**Background**

Workshops that make badges, medals and key rings fill the coloured recesses by hand, drop by drop. The work is slow, and skilled fillers are hard to find. A buying cooperative of such workshops invites tenders for a floor-standing automatic paint dispensing machine with vision. It expects to take 200 machines a year.

**Goals**

- Four dispensing valves, one for each colour. Each must reach every recess on two trays of 330 x 300 mm.
- Tray and parts together stand up to 40 mm high.
- One tray is changed while the other is painted.
- The parts lie roughly placed. The machine finds the recesses itself and sets paint within 0.2 mm of the programmed point.
- Travel at 550 mm/s or more from side to side, and 750 mm/s or more from front to back.
- At least 400 dots a minute from each valve.
- The head can carry 10 kg of tooling.

**Constraints**

- Closed, no more than 1.8 m wide, 1.5 m deep and 2.0 m high, and no more than 900 kg, for goods lifts. Two people roll it into place on a level floor.
- The trays lie between 750 and 950 mm above the floor, for standing operators.
- The work surface bears 1,000 N.
- Supply: 220 V single phase, 1.5 kW at most, and compressed air at 5 bar.
- Paints and thinners are solvent based and get spilt. None may reach the electrical equipment. The workshop provides extraction, and the room is not an explosive zone.
- The valves take standard Luer dispensing tips.
- Electrical equipment to IEC 60204-1, emergency stop to ISO 13850.
- Works cost of about €13,000.

---

**What has to lie still**

The trays hold wet paint, so I first ask what moves. Travelling tables under a fixed bridge would fit the 1.5 m depth. At the 5 m/s² I want for short moves, though, the surface of the paint would tilt by atan(5/9.81) = 27°. So the trays stand still and a bridge moves over them. Fixed cameras can then look straight down on both.

Two work plates, each 380 x 350, lie side by side. Four valves 54 apart span 162, so every valve reaches both plates only if the head travels 760 + 162 = 922. I give X 1,030 between buffers and 994 between limit sensors. Y has 386 and 350, Z has 50 and 46.

The bridge needs a drive on each side. With one screw on one side, the head at the far end sits about 1.15 m from it. With 22 kg there and a 34 kg bridge, 5 m/s² gives about 240 N m, which one short carriage would have to hold square. Two Y modules stand 1,310 apart, their servos geared together in the motion card.

**A flat base under 900 kg**

The bed is a ground S235 plate, 1,410 x 790 x 29, of about 254 kg. At 50 thick it would weigh 184 kg more and take my 750 kg estimate past the limit. It rests on six pads, in two columns 790 apart. A 350-wide strip with 1,000 N in the middle sags 0.07 mm. The bearers below are 60 x 60 x 3 tube. Even if one took half of the bed, gantry and load, it would see about 50 MPa at its drilled section, against a yield of 235.

The frame is sawn tube, MIG welded. Welding distorts it, so the pads are milled to one plane afterwards. The bed's M8 screws have 11 mm holes and come from below. All the bed's own holes are blind, so nothing drains through.

**Screws, and the one that would whirl**

Each module is an aluminium channel with rail, ball screw and a servo coupled 1:1. Extrusion suits 600 long bodies a year; only rail seats, ends and holes need the mill.

The X screw is 20 mm in diameter, with 1,270 between bearings. With a 17.2 root and both ends taken as pivots, it whirls at about 1,290 rpm. A lead of 20 would need 1,650 rpm for 550 mm/s. A lead of 40 gives 630 mm/s at 945 rpm, 73% of critical.

The steep lead costs thrust. A 1.27 N m servo gives 0.9 x 1.27 x 2π/0.04 = 180 N, and three times that at peak. The slide with 10 kg of tooling weighs about 22 kg, and the turning parts count as 5.7 more, so 5 m/s² takes 139 N. I specify medium-inertia motors because the slide is heavy for the rotor.

On Y, 16 x 20 screws give 359 N a side and 833 mm/s. The worse side, with the head at its end, needs about 235 N. On Z, a 0.32 N m servo on a lead of 5 gives 362 N; 15 kg needs 147 N to hold and 222 N at 5 m/s². That motor has a brake, since the head would otherwise sink when power goes.

Angular-contact pairs take the thrust at the motor ends. The far bearings float in their seats, so the screw's length can differ from the body's.

**A beam that doesn't twist**

The tips hang 198 ahead of the beam's axis, and the loaded head twists it with about 30 N m. As an open channel it would twist enough to drop a tip by about 0.5 mm at mid-span. A closed cell, 50 wide along the rear, brings that to about 0.04 mm.

The span of the Y modules will scatter. The left riser alone places the beam lengthwise. At the right, two dowels lie in slots and M5 screws pass 6.6 holes, so the span may stray 0.8 each way. Small hard washers bridge those holes.

**Four tips, one working**

If all four tips went down together, the idle ones would foul raised rims. Four servo axes would solve that, but with three more servos, drives and screws. One Z axis carries four bought air slides, which lower only the working valve, by 10 mm. Throttles in their ports keep them from slamming.

Each valve is a needle on a seat. Air at 5 bar on a 16 mm piston, less the 4 mm needle, gives 94 N to open against a 40 to 48 N spring. The spring shuts the valve if air fails, and air from above makes closing quick. The stroke is only 0.6, set by a screw cap. The turned parts that paint touches are 303 stainless. A vented ring between paint seal and air seal lets a leak show instead of reaching the cylinder.

**Keeping thinner out of the cabinet**

Drives, computer and power supply sit below the deck, and paint stays above it. Four one-litre pots stand on a shelf behind the monitor, reached through two rear doors. Their tubes drop through the shelf and loop behind the bridge into the X chain. The slot round the bed is sealed, and each cable entry has a 20 mm collar. Cables for the bridge rise through one of these into a Y chain, cross a tray and enter the X chain.

The cabinet is 1.5 and 2 mm sheet, laser cut and bent. At 200 a year this needs no press tools, which serves the cost aim. Panel screws have 7 mm holes for M5, because a welded frame is never exact.

**Order of building, and getting back in**

Frame, castors and feet come first, then bed, electrical plate, Y modules, bridge, Z unit, head and chains. Console, front, hood and canopy close round them, and the side and rear panels go on last. Later, the X cover draws out through a port in the left wall, and a key reaches the X motor through one in the right. A rear hatch opens the gantry.

**Check against the brief**

- Tray area: met. Between limits the tips cover 332 of depth in front of the rear locating bars, and at least 369 of width. The front 6 mm of each plate is out of reach.
- Height: met, 46 under the lowest fixed screw heads of the Z unit.
- Changing one tray during painting: missed as a safe operation. A tray slides out under the beam, which clears the plates by 82, but the bay is open and the bridge crosses both plates. The X and Y couplings are also exposed. Before release an interlocked guard must close the open bay. The guard must let one tray be changed safely while the other is painted, keep hands off the couplings and let the workshop's extraction draw. How it parts the two plates, when the beam spans both, has to be worked out. At the rear, the doors' opening starts 74 below the pot shelf, and the shelf's lip ends 40 short of the wall. A folded plate, welded to lip and wall, keeps a hand from reaching the gantry there.
- Finding the recesses, and accuracy of 0.2 mm: to be tested. A 20-megapixel camera that sees 610 x 410 resolves about 0.11 mm a pixel.
- Speeds: met, 630 and 833 mm/s. Tooling of 10 kg: met on thrust, as worked above.
- 400 dots a minute: to be tested; I expect about 500.
- Size: met, about 1,607 x 1,350 x 1,800 over screw heads, latches and the mains cord. The open rear doors reach beyond the sides. Closed: missed until the bay has its guard.
- Mass: to be tested by weighing the first machine; the estimate is 750 kg.
- Rolling: to be tested. Four of the six 200 kg castors carry 800, too little above an estimate of 750 that they may not share evenly. The worst castor's load has to be worked out from the weighed mass, and stronger castors fitted if it passes 200. The push that two people need on 76 mm wheels has to be tried.
- Tray height: met, 835. Work surface, 1,000 N: met.
- Power: to be tested. Motors, computer and 24 V supply add up to 1,570 W at full rating, 70 too many even before losses. The draw over a working cycle has to be worked out, and the accelerations lowered in the motion card if it passes 1,500.
- Air at 5 bar: met, 94 N opens a needle against 48 at most from its spring. Luer tips: met, the nozzles have ISO 80369-7 cones.
- Solvent: to be tested with a spill for the cabinet, which has its barriers. Above the deck it is missed: motors, sensors and solenoids have no splash shields. Before release each of them, and the electric regulators on the pots, must get one that keeps out the same spill. How each lets cables, air tubes and moving parts pass has to be worked out; how warm the motors run behind it has to be tested.
- IEC 60204-1: met on the isolator's height, 610 above the floor. The standard asks for 600; at 560 it would be 40 short, and the cord's plug would have to serve as the disconnector. The rest is to be tested.
- ISO 13850: to be tested. The drives brake first, X in about 10 mm and Y in 12, or 15 with the head at one end, and power goes 0.2 s later.
- Cost: not costed; a priced parts list has to be set against the €13,000. The air slides, the sheet cabinet and the sawn frame serve it.

The model still lacks the interlocked guard and all the splash shields.

Two points stay open in the head. A 303 needle on a 303 seat may gall, so the seat is a wear part. One of the two must change to an alloy that resists this, such as Nitronic 60, and pass a life test. Past the lower Z limit a lowered tip can touch the plate; its air slide then gives way, but the tip may bend. The limit and its buffer must move up; how far depends on the thinnest tray, which I still have to ask the buyer.

design.py (build123d, millimetres) builds the pieces and their assembly, and ends with product, the parts list, where each made piece names the folder of its shop programs. Part 1 of 5:

FILE: design.py
"""Four-valve vision paint dispenser: a ball-screw gantry over two work plates, in a lit steel cabinet."""
import math
from collections import defaultdict
from contextlib import contextmanager
from types import SimpleNamespace as Sizes

from build123d import *


X, Y, Z = Vector(1, 0, 0), Vector(0, 1, 0), Vector(0, 0, 1)
SIDES = (-1, 1)
PITCH = {3: 0.5, 4: 0.7, 5: 0.8, 6: 1, 8: 1.25, 10: 1.5, 16: 2}
CLEAR = {3: 3.4, 4: 4.5, 5: 5.5, 6: 6.6, 8: 9, 10: 11, 16: 17.5}
COUNTERBORE = {3: 6.5, 4: 8.2, 5: 9.5, 6: 11, 8: 15, 10: 18}
PRESS, SLIP, LEAD_IN = -0.02, 0.02, 0.5  # reamed holes against their pins; the chamfer of a seat
DOWELS = {4: 12, 6: 16}  # diameter: length; half of it stands out
SLOT_FLOAT = 1  # how far a dowel may lie off the middle of its slot
SKIN, SHEET, STRAP, PLATE = 1.5, 2, 4, 8
EDGE_BREAK = 0.3  # ground off the cut edges of the outer sheets before coating; they are drawn square
CLINCH = {4: Sizes(shank=5.4, d=7.9, h=2), 5: Sizes(shank=6.4, d=8.7, h=2)}  # self-clinching nuts, for threads in sheet
RIVET_NUT = {5: Sizes(d=7.1, l=10), 6: Sizes(d=9.1, l=12)}  # as set, for threads in tube
WHITE, GREY, ANODISED = "#f1f0ec paint", "#d2d2d2 paint", "black anodised"


def span(size, middle=0):
    return middle - size / 2, middle + size / 2


def four(a, b):
    return [(s * a, t * b) for s in SIDES for t in SIDES]


# Cabinet
HALF = 800
DEPTH = 1250
INSIDE, BACK = HALF - SKIN, DEPTH - SKIN
SKIRT, FRAME_TOP, TOP = 95, 700, 802
DOOR_HALF, DOOR_TOP, DOOR_GAP, DOOR_DEPTH = 612, 599, 2, 20
HINGE_X, HINGE_Y, HINGE_Z, DOOR_SWING = 604, 6, (210, 520), 98
LANYARD = Sizes(x=330, z=575, sag=270)
LATCH = Sizes(x=38, z=364, w=42, h=104, proud=6, cut_w=30, cut_h=76, screws=45, spindle=-24, square=8)
STRIP_X, STRIP_Z = (-573, -190, 190, 573), (623, 677)
OVAL = Sizes(w=52, h=23, z=627)
RETURN, RETURN_GAP = 45, 2  # the front panel's returns stand clear of the legs, on shims
PANEL_HOLE = 7  # the panels float 1 each way on their M5 screws
CONSOLE_LIP, CONSOLE_RUN, CONSOLE_BACK = 742, 150, 208
CONSOLE_SLOPE = math.degrees(math.atan2(TOP - CONSOLE_LIP, CONSOLE_RUN))
CONSOLE_FACE = Pos(0, 0, CONSOLE_LIP) * Rot(CONSOLE_SLOPE, 0, 0) * Pos(0, 73, 0)
CONSOLE_SCREWS = [(x, 24) for x in (-680, -300, 300, 680)]
SELECTOR_X, STOP_X, STOP_COLLAR = -728, 716, 6
TOGGLE_X = [-641 + 78 * k for k in range(4)]
BUTTON_X = [421 + 57 * k for k in range(5)]
BUTTONS = {"Black": "#3c3c3c", "Orange": "#d98a52", "Yellow": "#f0b828", "Red": "#d8343c", "Green": "#1fb45c"}  # home, reset, pause, halt, start
BUTTON_HOLE, SMALL_HOLE, TOGGLE_HOLE = 22.4, 16.3, 6.3  # IEC 60947-5-1 sizes 22 and 16; a 6 mm toggle bush

# Frame
TUBE, SILL, WALL, TUBE_R = 60, 40, 3, 6
FRAME_LOW = 110
FLOOR_Z, BEARER_TOP = FRAME_LOW + TUBE, FRAME_TOP + TUBE
RAIL_X = INSIDE - TUBE / 2
LEG_X, LEG_Y = RAIL_X - RETURN_GAP, (SKIN + TUBE / 2, BACK - TUBE / 2)
RAIL_Z = (FRAME_LOW + TUBE / 2, FRAME_TOP - TUBE / 2)
RAIL_HOLE = STRIP_Z[1] - RAIL_Z[1]
LEG_MID, LEG_HOLES, SIDE_HOLES = (FRAME_LOW + FRAME_TOP) / 2, (-200, 200), (-500, 0, 500)
SIDE_SCREWS = [(DEPTH / 2 + y, z) for y in SIDE_HOLES for z in RAIL_Z]
SILL_X, SILL_FRONT = INSIDE - SILL / 2, 165
STAY_LOW = 605
MULLION_W, MULLION_T = 40, 8
CAM_Y = DOOR_DEPTH + MULLION_T + 1  # room for the coats and for the scatter of the bend
CAM = Sizes(reach=32, back=10, lead=16, ramp=3, angle=20)  # its ramp draws the door in
FOOT_X, FOOT_Y, FOOT_T = 718, 150, 10
CASTOR_X, CASTOR_Y, MID_CASTOR_Y = 674, 270, 62
CASTOR = Sizes(wheel=76, width=32, trail=34, swivel=-62, holes=(47, 28))

# Bed and work plates
MID_X, Y_SPAN, DECK = -35, 655, 805  # the gantry stands off the middle to clear the X motor
BED = Sizes(half=705, front=210, back=1000, t=29, hole=11, access=20, gap=2)  # it floats 1.5 each way on six M8 screws from below
LIFTING_HOLES = [(MID_X + x, (BED.front + BED.back) / 2 + y) for x, y in four(530, 250)]  # for DIN 580 M10 eyebolts
PAD = Sizes(l=60, w=40, h=DECK - BED.t - BEARER_TOP)
PADS = [(MID_X + s * 395, y) for s in SIDES for y in (240, 540, 970)]
WORK = Sizes(w=380, d=350, t=30, y=410, dowels=(-130, 110), dowel=6, slot=9)  # uneven, so that a plate fits one way only
WORK_X = [MID_X + s * WORK.w / 2 for s in SIDES]
BAR = Sizes(l=285, w=10, t=3, holes=(-120, 120), shift=10)

# Hood and canopy
BAY, CEILING = 770, 1590
WALL_EDGE = [(205, TOP + 3), (262, 890, 150), (395, 1555, 110), (255, CEILING - 6)]
RECESS = Sizes(front=400, back=1195, top=1165)
WALL_FLANGE, WALL_BOLT_X, WALL_BOLT_Y = (420, 1180), 783, (450, 1150)
REAR = DEPTH - SHEET
HATCH = Sizes(half=665, low=825, top=1090, sill=1126, upper=1550, lap=16)
HATCH_SCREWS = [(x, z) for x in (-600, 0, 600) for z in (HATCH.low - 8, HATCH.top + 8)]
COVER_X, COVER_Z = (HATCH.half + HATCH.lap) / 2, (HATCH.sill + HATCH.upper) / 2
KEYHOLE = Sizes(d=9, l=10)  # the hatch hangs on its upper screws
COVER_HINGE = Sizes(x=2 * COVER_X + 4, y=DEPTH + 4.5, z=(1250, 1500), l=50, leaf=28, t=2.5, swing=183.5)
CATCH = Sizes(d=8, hole=7.94, places=[(s * 30, z) for s in SIDES for z in (HATCH.sill - 8, HATCH.upper + 8)])
HANDLE = Sizes(pitch=96, out=36, bar=10, cover=110, hatch=(350, 930))
SHELF_Y, SHELF_Z, SHELF_LIP = 960, 1200, 30
MONITOR = Sizes(w=336, h=262, d=45, z=1386, vesa=50)  # VESA 100
CANOPY = Sizes(front=50, corner=60, seam=130, brow=1730, ridge=350, top=1795)
CANOPY_SLOPE = math.degrees(math.atan2(CANOPY.top - CANOPY.brow, CANOPY.ridge - CANOPY.front - SKIN))
ROOF_FLANGE, ROOF_SCREW_Y = (520, 1080), (550, 1050)
RIB = Sizes(half=756, w=50, h=30, ceiling=(500, 760), roof=(500, 880))
LAMP = Sizes(half=700, y=(330, 640), screws=(-600, 0, 600), ear=-22, lead=660)
CAMERA = Sizes(w=29, lens=50, lens_d=42, body=42, holes=(73, 87), upright=40, knee=38, foot=54)
CAMERA_WELL = Sizes(w=220, front=60, back=36)  # a hand reaches the lens rings, and the camera comes out downward
CONDUIT_AT, FEED_AT, FEED_HOLE = (697, 1166), (712, 720), 44
MOTOR_FEEDS = [(MID_X + s * Y_SPAN, 1150) for s in SIDES]
KERB, TIE_Z = 20, 998  # every cable entry of the deck stands this high above spilt paint; the tie round the conduit

# Screw modules: u along the screw from the idle end, v across, w up
FLOOR, SIDE_WALL, END_PLATE, BEARING_BLOCK = 12, 8, 16, 25
PROUD = 0.5  # the thrust pair stands out of its seat, so that the retainer preloads it
SHOULDER = Sizes(w=3, h=1.5)  # the datum rail lies against it
CELL = Sizes(w=50, wall=6)  # a closed cell along the rear of the X body takes the head's torque
SPINE = Sizes(v=(7, 12), h=13, channel=20)  # two ribs under the long X cover, and their way through the carriage
RAIL15 = Sizes(w=15, h=15, pitch=60, bolt=4, sunk=5.3, head=7.5, screw="M4x20")
RAIL12 = Sizes(w=12, h=8, pitch=25, bolt=3, sunk=4.5, head=6.2, screw="M3x10")
HGH15 = Sizes(l=61, w=34, h=28, gap=4.3, holes=(13, 13), bolt=4, deep=5, rail=RAIL15)
HGW15 = Sizes(l=61, w=47, h=24, gap=4.3, holes=(15, 19), bolt=5, deep=8, rail=RAIL15)
MGN12 = Sizes(l=35, w=27, h=13, gap=3, holes=(7.5, 10), bolt=3, deep=3.5, rail=RAIL12)
# The long X screw has a steep lead, which keeps it well under its whirling speed
XM = Sizes(name="X", length=1258, width=140, wall_top=63, height=83, axis=38, cover=114, cover_v=40, rails=(-40, 40), rail_length=1240,
           block=HGH15, block_screw=30, grip=4, screw=20, lead=40, journal=15, pair=(32, 18), stub=12, idle=(10, 26, 8), housing=BEARING_BLOCK,
           nut=Sizes(d=36, l=47, flange=58, t=10, flats=44, holes=(16.6, 16.6), bolt=6), middle=676, at=656, carriage=130, blocks=(-33, 33),
           feet_v=55, post=50, overrun=18)
YM = Sizes(name="Y", length=630, width=75, wall_top=72, height=94, axis=58, cover=50, cover_v=14, rails=(0,), rail_length=590,
           block=HGW15, block_screw=50, grip=6, screw=16, lead=20, journal=12, pair=(28, 16), stub=10, idle=(10, 26, 8), housing=BEARING_BLOCK,
           nut=Sizes(d=28, l=47, flange=48, t=10, flats=40, holes=(13.4, 13.4), bolt=5), at=493, carriage=180, blocks=(-45, 45),
           feet_v=22, post=16, overrun=18)
ZM = Sizes(name="Z", length=180, width=120, wall_top=43, floor=10, channel=36, axis=32, rails=(-45, 45), rail_length=170,
           block=MGN12, blocks=(63, 138), screw=12, lead=5, journal=8, pair=(22, 14), stub=6, idle=(6, 19, 6), housing=18,
           nut=Sizes(d=24, l=22, flange=40, t=8, flats=30, holes=(14, 8), bolt=4),
           bracket=(44, 69), carriage=(35, 166), thrust=103 - PROUD, motor=163, plate=10, retainer=3.5, lug=30, feet_v=24, hung=(135, 165), hung_v=48,
           pins_v=31, overrun=2)
RETAINER = Sizes(t=5.5, w=56, h=44, bore=24, holes=(16, 16), bolt=4)
Z_RETAINER = Sizes(t=ZM.retainer, w=44, h=34, bore=17, holes=(12, 12), bolt=3)
BUFFER = Sizes(d=10, l=16, v=21, stud=4, deep=5)
Z_BUFFER = Sizes(d=8, l=8, v=16, stud=3, deep=3.5)
MOUNT = Sizes(l=66, wall=12, half=30, low=-38, slab=-22, holes=[(-12, -30), (12, -30)], pins=[(-24, -30), (24, -30)], sunk=26)
MOTOR400 = Sizes(flange=60, ear=7, pilot=50, circle=70, shaft=14, out=30, body=77, encoder=24)
MOTOR100 = Sizes(flange=40, ear=5, pilot=30, circle=46, shaft=8, out=25, body=82, encoder=20)
WING_HOLES, WING_DOWEL = (-50, 50), 25
SENSOR = Sizes(w=12, l=28, t=7, hole=8, below=44, gap=1.5, on_cell=104)
GREASE_PORTS = [(22, 25), (22, 42)]  # for a bent nozzle; screws plug them
NIPPLE = Sizes(block_w=22, block_tilt=30, nut_v=-24, nut_tilt=48)  # those of X point at the open slots beside its cover
FLAG_W, FLAG_HOLES = 30, (-4.5, 4.5)  # a flag covers its limit through the overrun and the buffer's stroke
Y_FRONT, RISER_T, RISER_IN = 289, 15, 405
RISER_HOLES, RISER_PINS = (425, 495, 565), (420, 560)
BEAM_Y, BEAM_Z = Y_FRONT + YM.at, DECK + YM.height + 3 + RISER_T
XM.feet, YM.feet = [XM.middle + s * u for s in SIDES for u in RISER_HOLES], (70, 220, 370)
XM.wide_feet, YM.wide_feet = XM.feet[len(RISER_HOLES):], ()  # over the right riser the holes are a size larger
FOOT_WASHER = Sizes(bore=5.3, d=9, t=1)  # ISO 7092; it bridges each of those holes
XM.pins, YM.pins = [(XM.middle + s * u, 0) for s in SIDES for u in RISER_PINS], [(u, -13) for u in (30, YM.length - 30)]
XM.slots, YM.slots = XM.pins[len(RISER_PINS):], YM.pins[1:]  # the dowels that lie in slots
XM.end_float, YM.end_float, ZM.end_float = 2.5, 1, 1  # the floating bearing stands this far off the floor of its seat
XM.back, YM.back = XM.width / 2 + CELL.w, YM.width / 2
for m in (XM, YM):
    m.wing, m.deck, m.wing_v, m.thrust = m.height + 3, m.height - 8, m.width / 2 - 5.75, m.length - PROUD
    m.motor, m.flag = m.length + BEARING_BLOCK + MOUNT.l, (m.wall_top + 2 + m.deck) / 2
    m.range = [m.post + BUFFER.l + m.nut.t + m.carriage / 2 - m.at, m.thrust - RETAINER.t - BUFFER.l - m.carriage / 2 - m.at]
    m.ends = [(s * (m.width - SIDE_WALL) / 2, m.wall_top - 10) for s in SIDES] + [(s * (m.width / 2 - 8), FLOOR / 2) for s in SIDES]
    m.end_pins = [(v, w - 12) for v, w in m.ends[:2]]
XM.flag = XM.wing - 5
ZM.at, ZM.face = sum(ZM.carriage) / 2, ZM.wall_top + MGN12.h
ZM.flag = ZM.face + PLATE / 2
ZM.range = [Z_BUFFER.l - ZM.bracket[0], ZM.thrust - ZM.retainer - Z_BUFFER.l - ZM.nut.t - ZM.bracket[1]]
# The flag's edge trips each limit by the overrun before the buffer, and the home switch 16 before that.
# At peak thrust, from full speed and with 10 kg, X stops in 10, Y in 12 and Z in 1.5.
for m in (XM, YM, ZM):
    low, high = (m.at + end + s * FLAG_W / 2 for end, s in zip(m.range, SIDES))
    m.sensors = [low + m.overrun, high - m.overrun - 16, high - m.overrun]
ZM.ends, ZM.end_pins = [(s * 48, 20) for s in SIDES], [(s * 52, ZM.axis) for s in SIDES]
ZM.pins = [(sum(ZM.hung) / 2, s * ZM.hung_v) for s in SIDES]
SKIM = 0.5  # what the mill takes off the outer faces of the saddle's angle
SADDLE = Sizes(half=90, leg=160 - SKIM, up=80 - SKIM, t=12 - SKIM, front=-82, wings=XM.at - XM.middle, bond=(-20, 25))
HEAD_LOW = 895
# With the bridge run forward, the X cover draws out through a port in the left wall, and a key reaches the X motor through the right
PORT = Sizes(y=473, z=965, w=124, h=100, lap=20)
PORT_SCREWS = [(PORT.y + y, PORT.z + z) for y, z in four(PORT.w / 2 - 10, (PORT.h + PORT.lap) / 2)]
X_FRAME = Pos(MID_X - XM.middle, BEAM_Y, BEAM_Z)
Y_FRAMES = [Pos(MID_X + s * Y_SPAN, Y_FRONT, DECK) * Rot(0, 0, 90) for s in SIDES]
SADDLE_FRAME = Pos(MID_X, BEAM_Y, BEAM_Z + XM.wing)
Z_FRAME = Location(Plane((MID_X, BEAM_Y + SADDLE.front, HEAD_LOW), x_dir=Z, z_dir=-Y))

# Energy chains: their ends point along +x, measured from the middle of the bend
CHAIN = Sizes(w=55, h=25, wall=3, pitch=30, tongue=30, holes=(-18, 18), shoe=5)
X_CHAIN = Sizes(r=80, fixed=270, moving=270, bend=-367, y=940, side=1)
Y_CHAIN = Sizes(r=55, fixed=190, moving=65, bend=1055, x=701, side=-1)
TRAY_Z = TOP + 2 * Y_CHAIN.r - CHAIN.shoe
TRAY = Sizes(left=-700, right=734, back=1004, up=30, screws=(40, 420, 820, 1220), bond=900, w=10)
X_CHAIN_FRAME = Pos(X_CHAIN.bend, X_CHAIN.y, TRAY_Z)
Y_CHAIN_FRAME = Pos(Y_CHAIN.x, Y_CHAIN.bend, TOP) * Rot(0, 0, -90)
CHAIN_ARM_X = X_CHAIN.bend + X_CHAIN.moving - MID_X
CHAIN_ARM_HOLES = [(CHAIN_ARM_X + s * 12, 25) for s in SIDES]

# Head, in the frame of the Z module
HEAD = Sizes(half=94, high=275, back=ZM.face + PLATE, front=ZM.face + 2 * PLATE, screws=[(u, s * 54) for u in (43, 158) for s in SIDES],
             pins=[(85, s * 54) for s in SIDES], bond=(265, 75))
VALVE_PITCH, TIP_Z, INLET_SIDE = 54, 880, (-1, -1, -1, 1)  # a lowered tip is 1 above the plate at the Z limit; past that its air lift gives way
VALVE_V = [(1.5 - k) * VALVE_PITCH for k in range(4)]
LIFT = Sizes(l=50, w=40, body=15, h=23, stroke=10, feet=(-18, 18), holes=(-16.5, 16.5), ports=[(s * 5, 5) for s in SIDES])
THROTTLE = Sizes(thread=3, l=3, out=9, up=20)  # one in each port of a lift, behind its valve
CRADLE = Sizes(l=30, w=42, root=8, t=11)
BANK = Sizes(u=232, h=43, d=40, screws=(-54, 54), outlets=(12, 32), fitting=12, exhaust=(36, -HEAD.half, 10))
STATIONS = [(3.5 - k) * 23 for k in range(8)]
VALVE_STATIONS, LIFT_STATIONS = ([STATIONS[k] for k in ks] for ks in ((0, 2, 5, 7), (1, 3, 4, 6)))
ELBOW = Sizes(out=7, up=14)

# Needle valve, from the tip upward
VALVE = Sizes(luer=18, hub=24, spigot=26.5, seat=27.5, shoulder=34, body=44, collar=70, inlet=75, barrel=80, set=84.5, lantern=89, weep=91.5, gland=94,
              mount=102, band=122, port=126, floor=130, piston=131, stop=138.6, neck=140, cap=150, head=155, top=160,
              stroke=0.6, needle=4, chamber=6, bore=16, barrel_r=13, collar_r=17, flats=32)
LIFT_U = TIP_Z + VALVE.mount - HEAD_LOW
VALVE_W = HEAD.front + LIFT.h + CRADLE.root + VALVE.barrel_r
GROOVE, SEALS = 2.2, {"Rod": 4, "Nozzle": 8, "Piston": 13.35, "Cap": 13.35}  # O-rings of 1.5 cord, by their bore as fitted
PACKING, PACKING_W = (7, 2.4), 2.1  # the gland of the PTFE paint seal, and the seal's width
PISTON_TOP = VALVE.stop - VALVE.stroke
SPRING_POCKET = (11, 12)
SPRING = Sizes(wire=1.4, outer=10, coils=4, free=15.6, fitted=SPRING_POCKET[1] + VALVE.stroke)  # 40 N shut, 48 N open
NOZZLE_OUT = [(2, VALVE.luer), (2.25, VALVE.spigot), (5.3, VALVE.spigot), (6, 27.2), (6, VALVE.shoulder),  # ISO 80369-7 Luer cone, M12 x 1
              (10, VALVE.shoulder), (10, VALVE.body), (5, VALVE.body), (5, 50.3), (4.3, 51)]
TIP_NUT_OUT, TIP_NUT_BORES = [(7, 17), (10, 20), (10, 32.5), (9.5, 33)], [(12, 8), (11, 10), (6.9, 16)]  # M12 x 1, its core, a Luer hub of 6.73 at most
BODY_OUT = [(11, VALVE.body), (11.5, VALVE.body + 0.5), (11.5, VALVE.collar), (VALVE.collar_r, VALVE.collar), (VALVE.collar_r, VALVE.barrel),
            (8 - SLIP, VALVE.barrel), (8 - SLIP, VALVE.lantern - LEAD_IN), (7.5, VALVE.lantern)]
BARREL_OUT = [(12.5, VALVE.barrel), (VALVE.barrel_r, 80.5), (VALVE.barrel_r, VALVE.band), (VALVE.collar_r, VALVE.band), (VALVE.collar_r, VALVE.neck),
              (11.5, VALVE.neck), (11.5, VALVE.cap - 0.5), (11, VALVE.cap)]
CAP_THREAD, LOCK_RING = 145, Sizes(d=23, h=3)
CAP_OUT = [(7.45, VALVE.stop), (7.95, VALVE.stop + 0.5), (7.95, CAP_THREAD), (8.3, CAP_THREAD), (9, CAP_THREAD + 0.7), (9, VALVE.head),
           (10, VALVE.head), (10, VALVE.top - 0.5), (9.5, VALVE.top)]
BODY_BORES = [(10.5, GROOVE), (10, 9), (9, 12), (VALVE.chamber, 34)]  # seal, M10 x 1, its core, paint chamber
BARREL_LOW_BORES = [(16, VALVE.gland + 0.1 - VALVE.barrel), (6.6, 16), (4.3, VALVE.floor - VALVE.barrel)]  # spigot and lantern, rod seal, needle
BARREL_TOP_BORES = [(18, 5.7), (17, 7.4), (VALVE.bore, VALVE.cap - VALVE.floor), (6, 27)]  # M18 x 1, its core, cylinder, air way
PISTON_OUT = [(7.45, VALVE.piston), (7.95, VALVE.piston + 0.5), (7.95, PISTON_TOP)]
LANTERN_OUT, LANTERN_BORE = [(7.6, VALVE.gland), (7.9, VALVE.gland - 0.3), (7.9, VALVE.lantern)], VALVE.needle + 0.2
# Grooves: radius, lower edge, width
PISTON_GROOVE, CAP_GROOVE = (SEALS["Piston"] / 2, 132.8, GROOVE), (SEALS["Cap"] / 2, 139.8, GROOVE)
NOZZLE_GROOVE, NOZZLE_RELIEF, CAP_RELIEF = (SEALS["Nozzle"] / 2, VALVE.body, GROOVE), (5.2, VALVE.shoulder - GROOVE, GROOVE), (8.2, VALVE.head - GROOVE, GROOVE)
SET_GROOVE, LANTERN_GROOVE, NEEDLE_RELIEF = (7, VALVE.set - 2.1, 4.2), (6.5, VALVE.weep - 1.3, 2.6), (1.15, VALVE.piston, 1.5)
SEAL_LEAD_IN = 0.4
SEAT_CONE = VALVE.seat + (VALVE.chamber / 2 - 0.6) / math.tan(math.radians(59))
TAPER = Sizes(r=1.75, low=VALVE.seat + 2.3, angle=15, blend=2)  # an ISO 3601-2 lead-in at each end of the needle's stem, deeper than the seals' squeeze
TAPER.l = (VALVE.needle / 2 - TAPER.r) / math.tan(math.radians(TAPER.angle))
NEEDLE_POINT = [(0.4, VALVE.seat - 0.4), (TAPER.r, TAPER.low, TAPER.blend), (VALVE.needle / 2, TAPER.low + TAPER.l, TAPER.blend)]
NEEDLE_SHOULDER = [(VALVE.needle / 2, VALVE.piston - TAPER.l, TAPER.blend), (TAPER.r, VALVE.piston)]
NEEDLE_STUD = [(1.5, VALVE.piston), (1.5, PISTON_TOP - 0.4), (1.1, PISTON_TOP)]  # M3 for the piston

# Electrics and air
PANEL_Y, PANEL_HALF = DEPTH / 2 - TUBE / 2 - SHEET, 600
PANEL_FEET = [(s * 450, PANEL_Y - 16) for s in SIDES]
DRIVE = Sizes(x=(300, 370, 440, 510), z=510, w=42, h=150, d=130, ears=(-82, 82), sockets={"motor": 55, "encoder": 20, "command": -20, "mains": -55})
BOARD = Sizes(x=110, z=510, w=160, h=100, t=1.6, holes=(75, 45), stand=10)
DIN = Sizes(x=230, z=290, half=300, screws=(-285, 285))
DEVICES = {"Breaker": (0, 36, 82, 74), "Mains filter": (70, 50, 90, 70), "Contactor": (145, 45, 78, 88),  # x, width, height, depth
           "Terminal block": (245, 100, 50, 48), "Stop relay": (340, 45, 100, 112), "Power supply": (420, 40, 125, 114), "Earth bar": (476, 56, 44, 30)}
COMPUTER = Sizes(x=-380, y=330, w=330, d=400, h=175, ears=(175, 150))
COMPUTER_EARS = [(COMPUTER.x + x, COMPUTER.y + y) for x, y in four(*COMPUTER.ears)]
FAN = Sizes(y=350, z=440, w=120, t=25, holes=52.5)
ISOLATOR_AT, MAINS_AT, AIR_AT, AIR_SET_AT = (-450, 610), (-450, 260), (560, 520), (460, 520)
PLUGS = Sizes(high=7, supply=(62, -38), card=(-20, -38), solenoids=(46, 38), stop=(72, 23), pots=(38, -38),
              console=[(-72, s * 14) for s in SIDES], sensors=[(-57 + 23 * k, 38) for k in range(4)])
BOARD_FACE = PANEL_Y + SHEET - BOARD.stand - BOARD.t
EARTH_AT, ISOLATOR_HOLES = (-120, 230), four(18, 18)
EARTHS = {"main": Pos(275, 500, FLOOR_Z + SHEET), "supply": Pos(-400, 1160, FLOOR_Z + SHEET), "deck": Pos(-700, 1215, TOP),
          "rear panel": Pos(-360, BACK, 300) * Rot(90, 0, 0), "hood": Pos(-700, REAR, 860) * Rot(90, 0, 0),
          "monitor wall": Pos(-600, SHELF_Y + SHEET, 1480) * Rot(-90, 0, 0), "canopy": Pos(-600, 1100, CEILING) * Rot(180, 0, 0),
          "console": CONSOLE_FACE * Pos(680, 45, -SHEET) * Rot(180, 0, 0)}
for s, hand in zip(SIDES, ("left", "right")):
    EARTHS |= {f"{hand} floor": Pos(s * 690, 130, FLOOR_Z + SHEET), f"{hand} side": Pos(s * INSIDE, 200, 250) * Rot(0, -90 * s, 0),
               f"{hand} jamb": Pos(s * 710, SKIN, 300) * Rot(-90, 0, 0), f"{hand} door": Pos(s * 530, SKIN, 300) * Rot(-90, 0, 0)}
BONDS = {"plate": Pos(EARTH_AT[0], PANEL_Y, EARTH_AT[1]) * Rot(90, 0, 0), "bed": Pos(560, 440, DECK - BED.t) * Rot(180, 0, 0),  # lugs under screws, on masked spots
         "beam": X_FRAME * Pos(TRAY.bond, XM.back + SHEET, TRAY.w) * Rot(-90, 0, 0), "saddle": SADDLE_FRAME * Pos(*SADDLE.bond, SADDLE.t),
         "head": Z_FRAME * Pos(*HEAD.bond, HEAD.back) * Rot(180, 0, 0)}
POT_X, POT_Y, POT_H, POT_D = [200 * (k - 1.5) for k in range(4)], 1100, 170, 104
PAINT_AT, PAINT_LOOP = (10, 996), (1190, 1130)  # where the paint tubes leave the shelf; the back and the top of their loop


# ---------------------------------------------------------------- features

def block(xs, ys, zs, mode=Mode.ADD):
    with Locations((min(xs), min(ys), min(zs))):
        Box(*(max(s) - min(s) for s in (xs, ys, zs)), align=Align.MIN, mode=mode)


def rods(points, way, d, length, mode=Mode.ADD):
    with Locations(*[Plane(p, z_dir=way) for p in points]):
        Cylinder(d / 2, length, align=(Align.CENTER, Align.CENTER, Align.MIN), mode=mode)


def holes(points, way, d, depth):
    rods(points, way, d, depth, Mode.SUBTRACT)


def tapped(points, way, size, depth):
    """Blind threads, with the tap drill three pitches deeper."""
    holes(points, way, size, depth)
    holes(points, way, round(size - PITCH[size], 1), depth + 3 * PITCH[size])


def bolt_holes(points, way, size, depth, sunk=0):
    holes(points, way, CLEAR[size], depth)
    if sunk:
        holes(points, way, COUNTERBORE[size], sunk)


def dowel_holes(points, way, fit, depth=8):
    holes(points, way, 4 + fit, depth)


def dowel_slot(point, d, depth):
    """In the underside, along x: it holds a joint's second dowel sideways only, so that the pitch of the two may stray."""
    with BuildSketch(mode=Mode.PRIVATE) as sketch:
        with Locations(point):
            SlotCenterToCenter(2 * SLOT_FLOAT, d + SLIP)
    extrude(sketch.sketch, depth, mode=Mode.SUBTRACT)


def seat(point, way, d, depth, cone=LEAD_IN):
    """A bored H7 seat with its lead-in, or a countersunk hole."""
    holes([point], way, d, depth)
    with Locations(Plane(point, z_dir=way)):
        Cone(d / 2 + cone, d / 2, cone, align=(Align.CENTER, Align.CENTER, Align.MIN), mode=Mode.SUBTRACT)


def rivet_holes(points, way, size):
    for point in points:
        seat(point, way, RIVET_NUT[size].d, WALL)


def outline(corners):
    """A polygon; a third number rounds that corner."""
    with BuildSketch(mode=Mode.PRIVATE) as sketch:
        Polygon(*[c[:2] for c in corners], align=None)
        for c in corners:
            if len(c) > 2 and c[2]:
                fillet(sketch.vertices().sort_by_distance((*c[:2], 0))[0], c[2])
    return sketch.sketch


def rectangle(us, vs, r=0):
    return [(us[0], vs[0], r), (us[1], vs[0], r), (us[1], vs[1], r), (us[0], vs[1], r)]


def both_sides(half):
    return half + [(-c[0], *c[1:]) for c in reversed(half)]


def prism(corners, axis, ends, mode=Mode.ADD):
    """An outline in the two other coordinates, extruded along axis."""
    plane, way = {"x": (Plane.YZ, X), "y": (Plane.XZ, Y), "z": (Plane.XY, Z)}[axis]
    extrude(Pos(way * min(ends)) * (plane * outline(corners)), max(ends) - min(ends), dir=way, mode=mode)


def folded(line, t, axis, ends):
    """Sheet on the left of a line, bent with an inside radius of t, or rolled to a corner's own radius."""
    points = [Vector(*c[:2]) for c in line]
    normals = [Z.cross(b - a).normalized() for a, b in zip(points, points[1:])]
    near, far = [], []
    for c, p, a, b in zip(line, points, normals[:1] + normals, normals + normals[-1:]):
        turn = a.cross(b).Z
        left = 0 if abs(turn) < 1e-6 else math.copysign(1, turn)
        r = c[2] if len(c) > 2 else {0: 0, 1: 2 * t, -1: t}[left]
        q = p + (a + b) * (t / (1 + a.dot(b)))
        near.append((p.X, p.Y, r))
        far.append((q.X, q.Y, r - left * t))
    prism(near + far[::-1], axis, ends)


def turned(profile, mode=Mode.ADD):
    """(radius, z) from end to end, revolved about z."""
    revolve(Plane.XZ * outline([(0, profile[0][1]), *profile, (0, profile[-1][1])]), Axis.Z, mode=mode)


def groove(r, z, width):
    revolve(Plane.XZ * outline(rectangle((r, r + 3), (z, z + width))), Axis.Z, mode=Mode.SUBTRACT)


def tube(size, axis, ends):
    prism(rectangle(span(size), span(size), TUBE_R), axis, ends)
    prism(rectangle(span(size - 2 * WALL), span(size - 2 * WALL), TUBE_R - WALL), axis, ends, Mode.SUBTRACT)


def hexagon(flats):
    r = flats / math.sqrt(3)
    return [(r * math.cos(k * math.pi / 3), r * math.sin(k * math.pi / 3)) for k in range(6)]


def at(frame, *point):
    return (frame * Pos(*point)).position


def other_hand(piece):
    with BuildPart() as part:
        add(piece)
        mirror(about=Plane.YZ, mode=Mode.REPLACE)
    return part.part


def chain_holes(frame, chain, end):
    """The screws of a chain's fixed or moving end, on the face that it is held by."""
    spot = frame * (Pos(chain.fixed + CHAIN.tongue / 2, 0, 0) if end == "fixed" else chain_end(chain))
    return [at(spot, 0, v, 0) for v in CHAIN.holes]


def chain_end(chain):
    return Pos(chain.moving, 0, 2 * chain.r + CHAIN.h / 2 + chain.side * (CHAIN.h / 2 + CHAIN.shoe)) * Rot(0, 90 + 90 * chain.side, 0)


# ---------------------------------------------------------------- frame

def make_leg():
    with BuildPart() as part:
        tube(TUBE, "z", span(FRAME_TOP - FRAME_LOW))
        rivet_holes([(TUBE / 2, 0, z) for z in LEG_HOLES], -X, 5)
    return part.part


def make_long_rail():
    with BuildPart() as part:
        tube(TUBE, "x", span(2 * LEG_X - TUBE))
        rivet_holes([(x, -TUBE / 2, RAIL_HOLE) for x in STRIP_X], Y, 5)
    return part.part


def make_cross_rail():
    with BuildPart() as part:
        tube(TUBE, "x", span(2 * RAIL_X - TUBE))
    return part.part


def make_console_rail():
    with BuildPart() as part:
        add(make_long_rail())
        bolt_holes([(x, y - LEG_Y[0], TUBE / 2) for x, y in CONSOLE_SCREWS], -Z, 5, WALL)
        holes([(x, y - LEG_Y[0], -TUBE / 2) for x, y in CONSOLE_SCREWS], Z, 12, WALL)  # the screw and its key pass the lower wall
    return part.part


def make_side_rail():
    with BuildPart() as part:
        tube(TUBE, "y", span(LEG_Y[1] - LEG_Y[0] - TUBE))
        rivet_holes([(TUBE / 2, y, 0) for y in SIDE_HOLES], -X, 5)
    return part.part


def make_bearer():
    with BuildPart() as part:
        tube(TUBE, "x", span(2 * INSIDE - 2 * TUBE_R))
        holes([(x, 0, TUBE / 2) for x, _ in PADS[::3]], -Z, BED.hole, WALL)
        holes([(x, 0, -TUBE / 2) for x, _ in PADS[::3]], Z, BED.access, WALL)  # screw, washer and key pass the lower wall
    return part.part


def make_side_sill():
    with BuildPart() as part:
        tube(SILL, "y", (0, BACK - SILL_FRONT))
        offset = WALL_BOLT_X - SILL_X  # a hole in two faces, so that one sill serves either side
        for s in SIDES:
            rivet_holes([(offset, y - SILL_FRONT, s * SILL / 2) for y in WALL_BOLT_Y], Z * -s, 6)
    return part.part


def make_rear_sill():
    with BuildPart() as part:
        tube(SILL, "x", span(2 * SILL_X - SILL))
    return part.part


def make_stay():
    with BuildPart() as part:
        tube(SILL, "z", (STAY_LOW - STRIP_Z[0], FRAME_TOP - TUBE - STRIP_Z[0]))
        rivet_holes([(0, -SILL / 2, 0)], Y, 5)
    return part.part


def make_mullion():
    with BuildPart() as part:
        block(span(MULLION_W), span(MULLION_T), span(FRAME_TOP - TUBE - FLOOR_Z))
        for s in SIDES:
            tapped([(s * MULLION_W / 2, 0, LANYARD.z - LEG_MID)], X * -s, 4, 9)
    return part.part


def make_foot_plate():
    """About the foot's stem; turned over for the other hand."""
    with BuildPart() as part:
        prism(rectangle((-108, 66), (-115, 165), 8), "z", span(FOOT_T))
        bolt_holes([(0, 0, FOOT_T / 2)], -Z, 16, FOOT_T)
        holes([(CASTOR_X - FOOT_X + x, CASTOR_Y - FOOT_Y + y, FOOT_T / 2) for x, y in four(*CASTOR.holes)], -Z, 8, FOOT_T)
    return part.part


def make_castor_plate():
    with BuildPart() as part:
        prism(rectangle(span(124), span(80), 8), "z", span(FOOT_T))
        holes([(x, y, FOOT_T / 2) for x, y in four(*CASTOR.holes)], -Z, 8, FOOT_T)
    return part.part


def make_bed_pad():
    """All six are milled to one plane and drilled on the welded frame."""
    with BuildPart() as part:
        block(span(PAD.l), span(PAD.w), (0, PAD.h))
        holes([(0, 0, 0)], Z, BED.hole, PAD.h)
    return part.part


def make_floor():
    notch = TUBE + RETURN_GAP + 3
    with BuildPart() as part:
        prism(both_sides([(LEG_X, notch, 3), (LEG_X, DEPTH - notch, 3), (HALF - notch, DEPTH - notch, 3), (HALF - notch, LEG_Y[1], 3)]), "z", (0, SHEET))
        holes([(x, y, 0) for x, y in COMPUTER_EARS + PANEL_FEET], Z, CLINCH[4].shank, SHEET)
    return part.part


def deck_opening():
    left, right = span(2 * (BED.half + BED.gap), MID_X)
    return [(left, CONSOLE_BACK), (right, CONSOLE_BACK), (right, BED.back + BED.gap, 8), (left, BED.back + BED.gap, 8)]


def make_deck_skin():
    with BuildPart() as part:
        block(span(2 * INSIDE), (CONSOLE_BACK + BED.gap, BACK), (-SHEET, 0))
        prism(deck_opening(), "z", (-SHEET, 0), Mode.SUBTRACT)
        holes([(*p, 0) for p in (CONDUIT_AT, FEED_AT, *MOTOR_FEEDS)], -Z, FEED_HOLE, SHEET)
        holes([p - Z * TOP for p in chain_holes(Y_CHAIN_FRAME, Y_CHAIN, "fixed")], -Z, CLINCH[4].shank, SHEET)
        bolt_holes([(s * WALL_BOLT_X, y, 0) for s in SIDES for y in WALL_BOLT_Y], -Z, 6, SHEET)
    return part.part


def bed_outline():
    return rectangle(span(2 * BED.half, MID_X), (BED.front, BED.back), 6)


def make_bed():
    """A ground steel plate; all its holes are blind, so that nothing drains through it"""
    with BuildPart() as part:
        prism(bed_outline(), "z", (-BED.t, 0))
        tapped([(x, y, -BED.t) for x, y in PADS], Z, 8, 18)
        tapped([(x, y, 0) for x, y in LIFTING_HOLES], -Z, 10, 18)
        tapped([BONDS["bed"].position - Z * DECK], Z, 4, 9)
        dowel_holes([at(f, u, v, -DECK) for f in Y_FRAMES for u, v in YM.pins], -Z, PRESS)
        tapped([at(f, u, s * YM.feet_v, -DECK) for f in Y_FRAMES for u in YM.feet for s in SIDES], -Z, 5, 12)
        tapped([(x, WORK.y, 0) for x in WORK_X], -Z, 10, 18)
        holes([(x + d, WORK.y, 0) for x in WORK_X for d in WORK.dowels], -Z, WORK.dowel + PRESS, 10)
    return part.part


def make_deck_seal():
    """A bead of sealant round the bed and along the console, which keeps paint and thinner out of the cabinet"""
    with BuildPart() as part:
        prism(deck_opening(), "z", (-SHEET, 0))
        block(span(2 * INSIDE - 1), (CONSOLE_BACK, CONSOLE_BACK + BED.gap), (-SHEET, 0))
        prism(bed_outline(), "z", (-SHEET, 0), Mode.SUBTRACT)
    return part.part


def make_work_plate():
    with BuildPart() as part:
        prism(rectangle(span(WORK.w - 0.4), span(WORK.d), 2), "z", (0, WORK.t))
        bolt_holes([(0, 0, WORK.t)], -Z, 10, WORK.t, 10)
        holes([(WORK.dowels[0], 0, 0)], Z, WORK.dowel + SLIP, 12)
        dowel_slot((WORK.dowels[1], 0), WORK.dowel, WORK.slot)
        rear = [(h, (WORK.d - BAR.w) / 2 - 2, WORK.t) for h in BAR.holes]
        middle = [((WORK.w - BAR.w) / 2, h - BAR.shift, WORK.t) for h in BAR.holes]
        tapped(rear + middle, -Z, 3, 7)
    return part.part


def make_locating_bar():
    with BuildPart() as part:
        block(span(BAR.l), span(BAR.w), span(BAR.t))
        bolt_holes([(h, 0, BAR.t / 2) for h in BAR.holes], -Z, 3, BAR.t)
    return part.part


# ---------------------------------------------------------------- cabinet

def make_front_panel():
    with BuildPart() as part:
        folded([(-HALF, RETURN), (-HALF, 0), (HALF, 0), (HALF, RETURN)], SKIN, "z", (SKIRT, FRAME_TOP - 1))
        block(span(2 * DOOR_HALF), (0, SKIN), (SKIRT, DOOR_TOP), Mode.SUBTRACT)
        with BuildSketch(Plane.XZ):
            with Locations((0, OVAL.z)):
                SlotOverall(OVAL.w, OVAL.h)
        extrude(amount=-SKIN, mode=Mode.SUBTRACT)
        holes([(x, 0, z) for x in STRIP_X for z in STRIP_Z], Y, PANEL_HOLE, SKIN)
        holes([(-HALF, LEG_Y[0], LEG_MID + z) for z in LEG_HOLES], X, PANEL_HOLE, 2 * HALF)
    return part.part


def make_right_door():
    xs, zs, bend = (DOOR_GAP / 2, DOOR_HALF - DOOR_GAP), (SKIRT, DOOR_TOP - DOOR_GAP), 2 * SKIN
    with BuildPart() as part:
        folded([(xs[0], DOOR_DEPTH), (xs[0], 0), (xs[1], 0), (xs[1], DOOR_DEPTH)], SKIN, "z", (zs[0] + bend, zs[1] - bend))
        folded([(DOOR_DEPTH - 1, zs[1]), (0, zs[1]), (0, zs[0]), (DOOR_DEPTH - 1, zs[0])], SKIN, "x", (xs[0] + bend, xs[1] - bend))
        prism(rectangle(span(LATCH.cut_w + 0.6, LATCH.x), span(LATCH.cut_h + 0.6, LATCH.z), 1), "y", (0, SKIN), Mode.SUBTRACT)
        bolt_holes([(LATCH.x, 0, LATCH.z + s * LATCH.screws) for s in SIDES], Y, 3, SKIN)
    return part.part


def make_left_door():
    return other_hand(make_right_door())


def make_latch_cam():
    run = CAM.ramp / math.tan(math.radians(CAM.angle))
    with BuildPart() as part:
        prism(rectangle((-CAM.back, CAM.reach), (-CAM.back, CAM.lead), 4), "z", (0, STRAP))
        block(span(LATCH.square + 0.2), span(LATCH.square + 0.2), (0, STRAP), Mode.SUBTRACT)
        prism([(CAM.lead, STRAP - CAM.ramp), (CAM.lead, STRAP), (CAM.lead - run, STRAP)], "x", (-CAM.back, CAM.reach), Mode.SUBTRACT)
    return part.part


def make_side_panel():
    with BuildPart() as part:
        prism([(RETURN + 0.5, SKIRT), (DEPTH, SKIRT), (DEPTH, TOP), (CONSOLE_RUN, TOP), (0, CONSOLE_LIP, 4), (0, FRAME_TOP), (RETURN + 0.5, FRAME_TOP)],
              "x", span(SKIN))
        holes([(-SKIN, y, z) for y, z in SIDE_SCREWS], X, PANEL_HOLE, 2 * SKIN)
        bolt_holes([(-SKIN, FAN.y + y, FAN.z + z) for y, z in four(FAN.holes, FAN.holes)], X, 4, 2 * SKIN)
        with BuildSketch(Plane.YZ):
            with Locations((FAN.y, FAN.z)), GridLocations(48, 10, 2, 10):
                SlotOverall(44, 6)
        extrude(amount=SKIN, both=True, mode=Mode.SUBTRACT)
    return part.part


def make_rear_panel():
    with BuildPart() as part:
        prism(rectangle(span(2 * INSIDE - 1), (SKIRT, TOP - 0.5), 2), "y", (0, SKIN))
        holes([(x, 0, z + RAIL_HOLE) for x in STRIP_X for z in RAIL_Z], Y, PANEL_HOLE, SKIN)
        bolt_holes([(AIR_SET_AT[0] + s * 17, 0, AIR_SET_AT[1]) for s in SIDES], Y, 4, SKIN)
        bolt_holes([(ISOLATOR_AT[0] + x, 0, ISOLATOR_AT[1] + z) for x, z in ISOLATOR_HOLES], Y, 4, SKIN)
        for (x, z), d in ((ISOLATOR_AT, 12), (MAINS_AT, 16.4), (AIR_AT, 16.4)):
            holes([(x, 0, z)], Y, d, SKIN)
    return part.part


def make_console():
    down = at(CONSOLE_FACE, 0, 0, -1) - CONSOLE_FACE.position
    with BuildPart() as part:
        folded([(CONSOLE_BACK, TOP), (CONSOLE_RUN, TOP), (0, CONSOLE_LIP), (0, FRAME_TOP), (34, FRAME_TOP)], SHEET, "x", span(2 * INSIDE - 1))
        for row, d in (((SELECTOR_X, STOP_X), BUTTON_HOLE), (BUTTON_X, SMALL_HOLE), (TOGGLE_X, TOGGLE_HOLE)):
            holes([at(CONSOLE_FACE, x, 0, 1) for x in row], down, d, 2 * SHEET)
        holes([(x, y, FRAME_TOP) for x, y in CONSOLE_SCREWS], Z, CLINCH[5].shank, SHEET)
    return part.part


def plate_screws():
    """Those of the drives, the DIN rail and the earth lug."""
    return [(x, DRIVE.z + e) for x in DRIVE.x for e in DRIVE.ears] + [(DIN.x + x, DIN.z) for x in DIN.screws] + [EARTH_AT]


def make_electrical_plate():
    low = FLOOR_Z + SHEET
    with BuildPart() as part:
        folded([(-28, low), (SHEET, low), (SHEET, FRAME_TOP - TUBE - 5)], SHEET, "x", span(2 * PANEL_HALF))
        bolt_holes([(x, 0, STRIP_Z[0]) for x in STRIP_X[::3]], Y, 5, SHEET)
        bolt_holes([(x, y - PANEL_Y, low) for x, y in PANEL_FEET], Z, 4, SHEET)
        holes([(x, 0, z) for x, z in plate_screws()], Y, CLINCH[4].shank, SHEET)
        holes([(BOARD.x + x, 0, BOARD.z + z) for x, z in four(*BOARD.holes)], Y, 4.2, SHEET)
    return part.part


# ---------------------------------------------------------------- hood and canopy

def wall_outline(back):
    return [(WALL_EDGE[0][0], TOP), *WALL_EDGE, (WALL_EDGE[-1][0], CEILING), (back, CEILING), (back, TOP)]


def make_right_wall():
    with BuildPart() as part:
        prism(wall_outline(DEPTH), "x", (-SKIN, 0))
        for z in (TOP, CEILING):  # reliefs at the flanges' ends
            block((-SKIN, 0), (WALL_FLANGE[0] - 2, WALL_FLANGE[1] + 2), span(9, z), Mode.SUBTRACT)
        lip = BAY + SKIN + 1 - HALF
        folded([(lip, TOP), (0, TOP), (0, CEILING), (lip, CEILING)], SKIN, "y", WALL_FLANGE)
        bolt_holes([(WALL_BOLT_X - HALF, y, TOP) for y in WALL_BOLT_Y], Z, 6, SKIN)
        holes([(WALL_BOLT_X - HALF, y, CEILING) for y in WALL_BOLT_Y], -Z, CLINCH[5].shank, SKIN)
        prism(rectangle(span(PORT.w, PORT.y), span(PORT.h, PORT.z), 6), "x", (-SKIN, 0), Mode.SUBTRACT)
        holes([(0, y, z) for y, z in PORT_SCREWS], -X, CLINCH[4].shank, SKIN)
    return part.part


def make_left_wall():
    return other_hand(make_right_wall())


def make_port_lid():
    with BuildPart() as part:
        prism(rectangle(span(PORT.w + PORT.lap, PORT.y), span(PORT.h + 2 * PORT.lap, PORT.z), 6), "x", span(SKIN))
        bolt_holes([(-SKIN, y, z) for y, z in PORT_SCREWS], X, 4, 2 * SKIN)
    return part.part


def make_wall_lining():
    with BuildPart() as part:
        prism(wall_outline(REAR), "x", span(SKIN))
        prism(rectangle((RECESS.front, RECESS.back), (TOP - 10, RECESS.top), SKIN), "x", span(SKIN), Mode.SUBTRACT)
    return part.part


def make_wall_edge():
    with BuildPart() as part:
        folded(WALL_EDGE[::-1], SKIN, "x", span(INSIDE - BAY - SKIN))
    return part.part


def make_wall_reveal():
    with BuildPart() as part:
        folded([(RECESS.front, TOP + 1), (RECESS.front, RECESS.top), (RECESS.back, RECESS.top), (RECESS.back, TOP + 1)], SKIN, "x", span(INSIDE - BAY - SKIN))
    return part.part


def make_rear_wall():
    with BuildPart() as part:
        block(span(2 * INSIDE), (0, SHEET), (TOP, CEILING))
        for zs in ((HATCH.low, HATCH.top), (HATCH.sill, HATCH.upper)):
            prism(rectangle(span(2 * HATCH.half), zs, 4), "y", (0, SHEET), Mode.SUBTRACT)
        holes([(x, 0, z) for x, z in HATCH_SCREWS], Y, CLINCH[4].shank, SHEET)
        holes([(x, 0, z) for x, z in CATCH.places], Y, CATCH.hole, SHEET)
    return part.part


def handle_holes(x, z):
    return [(x + s * HANDLE.pitch / 2, 0, z) for s in SIDES]

def make_rear_hatch():
    with BuildPart() as part:
        prism(rectangle(span(2 * (HATCH.half + HATCH.lap)), (HATCH.low - HATCH.lap, HATCH.top + HATCH.lap), 4), "y", (0, SKIN))
        bolt_holes([(x, 0, z) for x, z in HATCH_SCREWS[::2]], Y, 4, SKIN)
        with BuildSketch(Plane.XZ):
            with Locations(*HATCH_SCREWS[1::2]):
                with Locations((KEYHOLE.l / 2, 0)):
                    SlotCenterToCenter(KEYHOLE.l, CLEAR[4])
                with Locations((KEYHOLE.l, 0)):
                    Circle(KEYHOLE.d / 2)
        extrude(amount=-SKIN, mode=Mode.SUBTRACT)
        for s in SIDES:
            bolt_holes(handle_holes(s * HANDLE.hatch[0], HANDLE.hatch[1]), Y, 4, SKIN)
    return part.part


def make_upper_cover():
    """One of the two rear doors to the paint pots, about its middle; turned over for the other hand."""
    with BuildPart() as part:
        prism(rectangle(span(2 * COVER_X - 2), span(HATCH.upper - HATCH.sill + 2 * HATCH.lap), 4), "y", (0, SHEET))
        bolt_holes(handle_holes(HANDLE.cover - COVER_X, 0), Y, 4, SHEET)
    return part.part


def make_cover_rib():
    with BuildPart() as part:
        folded([(20, -14), (20, 0), (-20, 0), (-20, -14)], SKIN, "z", (HATCH.sill + 3, HATCH.upper - 3))
    return part.part


def make_hood_post():
    with BuildPart() as part:
        tube(SILL, "z", (0, CEILING - TOP))
    return part.part


def make_monitor_wall():
    """Its lower flange is the shelf for the paint pots."""
    high, deep = CEILING - SHELF_Z, REAR - SILL - SHELF_Y
    with BuildPart() as part:
        folded([(SHELF_LIP, high), (0, high), (0, 0), (deep, 0), (deep, SHELF_LIP)], SHEET, "x", span(2 * BAY))
        bolt_holes([(x, 0, MONITOR.z - SHELF_Z + z) for x, z in four(MONITOR.vesa, MONITOR.vesa)], Y, 4, SHEET)
        holes([(0, 0, MONITOR.z - SHELF_Z)], Y, 30, SHEET)
        holes([(x, y - SHELF_Y, 0) for x, y in (CONDUIT_AT, PAINT_AT)], Z, FEED_HOLE, SHEET)
    return part.part


def make_pot_rack():
    """The pots stand in its holes"""
    with BuildPart() as part:
        folded([(70, 0), (70, 45), (-70, 45), (-70, 0)], SKIN, "x", (POT_X[0] - 70, POT_X[-1] + 70))
        holes([(x, 0, 45) for x in POT_X], -Z, POT_D + 2, SKIN)
    return part.part


def make_hand_guard():
    """It closes the gaps under and behind the pot shelf, from the shelf's lip to the rear wall."""
    lip, low = REAR - SILL, HATCH.sill - 20  # between the catches and the hatch's nuts
    with BuildPart() as part:
        folded([(lip, SHELF_Z + SHELF_LIP - 2), (lip, low), (REAR, low)], SKIN, "x", span(2 * (BAY - SILL - 1)))
    return part.part


def make_stiffener():
    """It keeps the roof flat, the ceiling still under the cameras, and the console firm under a leaning operator"""
    with BuildPart() as part:
        folded([(-RIB.w / 2, RIB.h), (-RIB.w / 2, 0), (RIB.w / 2, 0), (RIB.w / 2, RIB.h)], SKIN, "x", span(2 * RIB.half))
    return part.part


def make_ceiling():
    front, r = CANOPY.front + SKIN, CANOPY.corner - SKIN
    with BuildPart() as part:
        prism([(-INSIDE, front, r), (INSIDE, front, r), (INSIDE, REAR), (-INSIDE, REAR)], "z", (0, SHEET))
        bolt_holes([(s * WALL_BOLT_X, y, 0) for s in SIDES for y in WALL_BOLT_Y], Z, 5, SHEET)
        holes([(x, y + LAMP.ear, 0) for x in LAMP.screws for y in LAMP.y], Z, CLINCH[4].shank, SHEET)
        holes([(LAMP.lead, y, 0) for y in LAMP.y], Z, 14, SHEET)
        holes([(*CONDUIT_AT, 0)], Z, FEED_HOLE, SHEET)
        for x in WORK_X:
            prism(rectangle(span(CAMERA_WELL.w, x), (WORK.y - CAMERA_WELL.front, WORK.y + CAMERA_WELL.back), 20), "z", (0, SHEET), Mode.SUBTRACT)
            bolt_holes([(x + s * 12, WORK.y + CAMERA.foot, 0) for s in SIDES], Z, 4, SHEET)
    return part.part


def cut_to_roof():
    prism([(0, CANOPY.brow), (CANOPY.front + SKIN, CANOPY.brow), (CANOPY.ridge, CANOPY.top), (0, CANOPY.top)], "x", span(2 * HALF + 2), Mode.SUBTRACT)


def make_fascia():
    with BuildPart() as part:
        folded([(-HALF, CANOPY.seam), (-HALF, CANOPY.front, CANOPY.corner), (HALF, CANOPY.front, CANOPY.corner), (HALF, CANOPY.seam)],
               SKIN, "z", (CEILING, CANOPY.top - 1))
        cut_to_roof()
    return part.part


def make_right_gable():
    with BuildPart() as part:
        block((-SKIN, 0), (CANOPY.seam, BACK - 2), (CEILING, CANOPY.top))
        cut_to_roof()
        block((-SKIN, 0), (ROOF_FLANGE[0] - 2, ROOF_FLANGE[1] + 2), span(9, CANOPY.top), Mode.SUBTRACT)
        folded([(0, CEILING), (0, CANOPY.top), (BAY + 2 - HALF, CANOPY.top)], SKIN, "y", ROOF_FLANGE)
        holes([(WALL_BOLT_X - HALF, y, CANOPY.top) for y in ROOF_SCREW_Y], -Z, CLINCH[5].shank, SKIN)
    return part.part


def make_left_gable():
    return other_hand(make_right_gable())


def make_roof():
    brow = Plane(Pos(0, CANOPY.front + SKIN, CANOPY.brow) * Rot(CANOPY_SLOPE, 0, 0))
    with BuildPart() as part:
        folded([(CANOPY.front + SKIN, CANOPY.brow), (CANOPY.ridge, CANOPY.top), (BACK, CANOPY.top), (BACK, CEILING + 0.5)], SKIN, "x", span(2 * HALF))
        with BuildSketch(brow):  # the front corners follow the fascia
            Rectangle(2 * HALF + 10, 2 * CANOPY.corner)
            RectangleRounded(2 * HALF, 4 * CANOPY.corner, CANOPY.corner, align=(Align.CENTER, Align.MIN), mode=Mode.SUBTRACT)
        extrude(amount=2 * SKIN, both=True, mode=Mode.SUBTRACT)
        bolt_holes([(s * WALL_BOLT_X, y, CANOPY.top) for s in SIDES for y in ROOF_SCREW_Y], Z, 5, SKIN)
    return part.part


def make_camera_bracket():
    """About the lens axis; it stands back from the lens and its locking screws"""
    face = CAMERA.w / 2
    with BuildPart() as part:
        folded([(face, CAMERA.lens + CAMERA.body + 2), (face, CAMERA.knee + CAMERA.upright - face), (CAMERA.upright, CAMERA.knee), (CAMERA.upright, 0),
                (CAMERA.foot + 9, 0)], SHEET, "x", span(44))
        bolt_holes([(0, face, z) for z in CAMERA.holes], Y, 3, SHEET)
        holes([(s * 12, CAMERA.foot, 0) for s in SIDES], Z, CLINCH[4].shank, SHEET)
    return part.part


# ---------------------------------------------------------------- X and Y modules

def rail_holes(m):
    count = int(m.rail_length // m.block.rail.pitch) + 1
    return [m.length / 2 + (k - (count - 1) / 2) * m.block.rail.pitch for k in range(count)]


def sensor_spots(m, side):
    """Those of X lie on its cell, the others against a side wall."""
    if m is XM:
        return [Pos(u, SENSOR.on_cell, m.wall_top) * Rot(90, 0, 0) for u in m.sensors]
    return [Pos(u, side * m.width / 2, m.flag - SENSOR.below + SENSOR.hole) * Rot(0, 0, 90 - 90 * side) for u in m.sensors]


def sensor_holes(m, side):
    return [spot.position for spot in sensor_spots(m, side)]


def block_holes(m, places):
    return [(u + a, v + b) for u in places for v in m.rails for a, b in four(*m.block.holes)]


def motor_holes(motor):
    return four(*[motor.circle / 2 / math.sqrt(2)] * 2)


def body_section(m):
    inner, datum = m.width / 2 - SIDE_WALL, m.rails[0] + RAIL15.w / 2
    shoulder = [(datum, FLOOR), (datum, FLOOR + SHOULDER.h), (datum + SHOULDER.w, FLOOR + SHOULDER.h), (datum + SHOULDER.w, FLOOR)]

    def side(v):
        return [(inner, FLOOR, 1), (inner, m.wall_top, 1), (v, m.wall_top, 2), (v, 19), (v - 1, 18), (v - 1, 15), (v, 14), (v, 0, 1)]

    return side(m.back) + [(-v, *rest) for v, *rest in reversed(side(m.width / 2))] + shoulder


def cell_section():
    return rectangle((XM.width / 2, XM.back - CELL.wall), (CELL.wall, XM.wall_top - CELL.wall), 1.5)


def cover_section(m):
    v, (a, b) = m.cover / 2, SPINE.v
    rib = [(a, 0, 0.5), (a, -SPINE.h, 1), (b, -SPINE.h, 1), (b, 0, 0.5)] if m is XM else []
    return both_sides(rib + [(v - 3, 0, 0.5), (v - 3, -3, 0.5), (v, -3, 0.5), (v, 3, 3)])


def module_body(m):
    """Both ends are milled square to the rail seats; dowels place the body, and the screw's bearings on it."""
    with BuildPart() as part:
        prism(body_section(m), "x", (0, m.length))
        holes([(u, v, FLOOR) for u in rail_holes(m) for v in m.rails], -Z, 4, FLOOR)
        for u in m.feet:
            bolt_holes([(u, s * m.feet_v, FLOOR) for s in SIDES], -Z, 6 if u in m.wide_feet else 5, FLOOR, 5.5)
        for u, inward in ((0, X), (m.length, -X)):
            tapped([(u, v, w) for v, w in m.ends], inward, 4, 11)
            dowel_holes([(u, v, w) for v, w in m.end_pins], inward, PRESS)
        dowel_holes([(*pin, 0) for pin in m.pins if pin not in m.slots], Z, SLIP, FLOOR)
        for pin in m.slots:
            dowel_slot(pin, 4, FLOOR)
        if m is YM:
            for s in SIDES:
                holes(sensor_holes(m, s), Y * -s, 3, SIDE_WALL)
                holes([(u, s * m.width / 2, w) for u, w in GREASE_PORTS], Y * -s, 5, SIDE_WALL)
        else:
            prism(cell_section(), "x", (0, m.length), Mode.SUBTRACT)
            holes(sensor_holes(m, 1), -Z, 3, CELL.wall)
            holes([(u, -m.width / 2, 24) for u in rail_holes(m)[1::2]], Y, 3, SIDE_WALL)  # for cable clips and accessories
            holes([(u, m.back, TRAY.w) for u in (*TRAY.screws, TRAY.bond)], -Y, 4, CELL.wall)
    return part.part
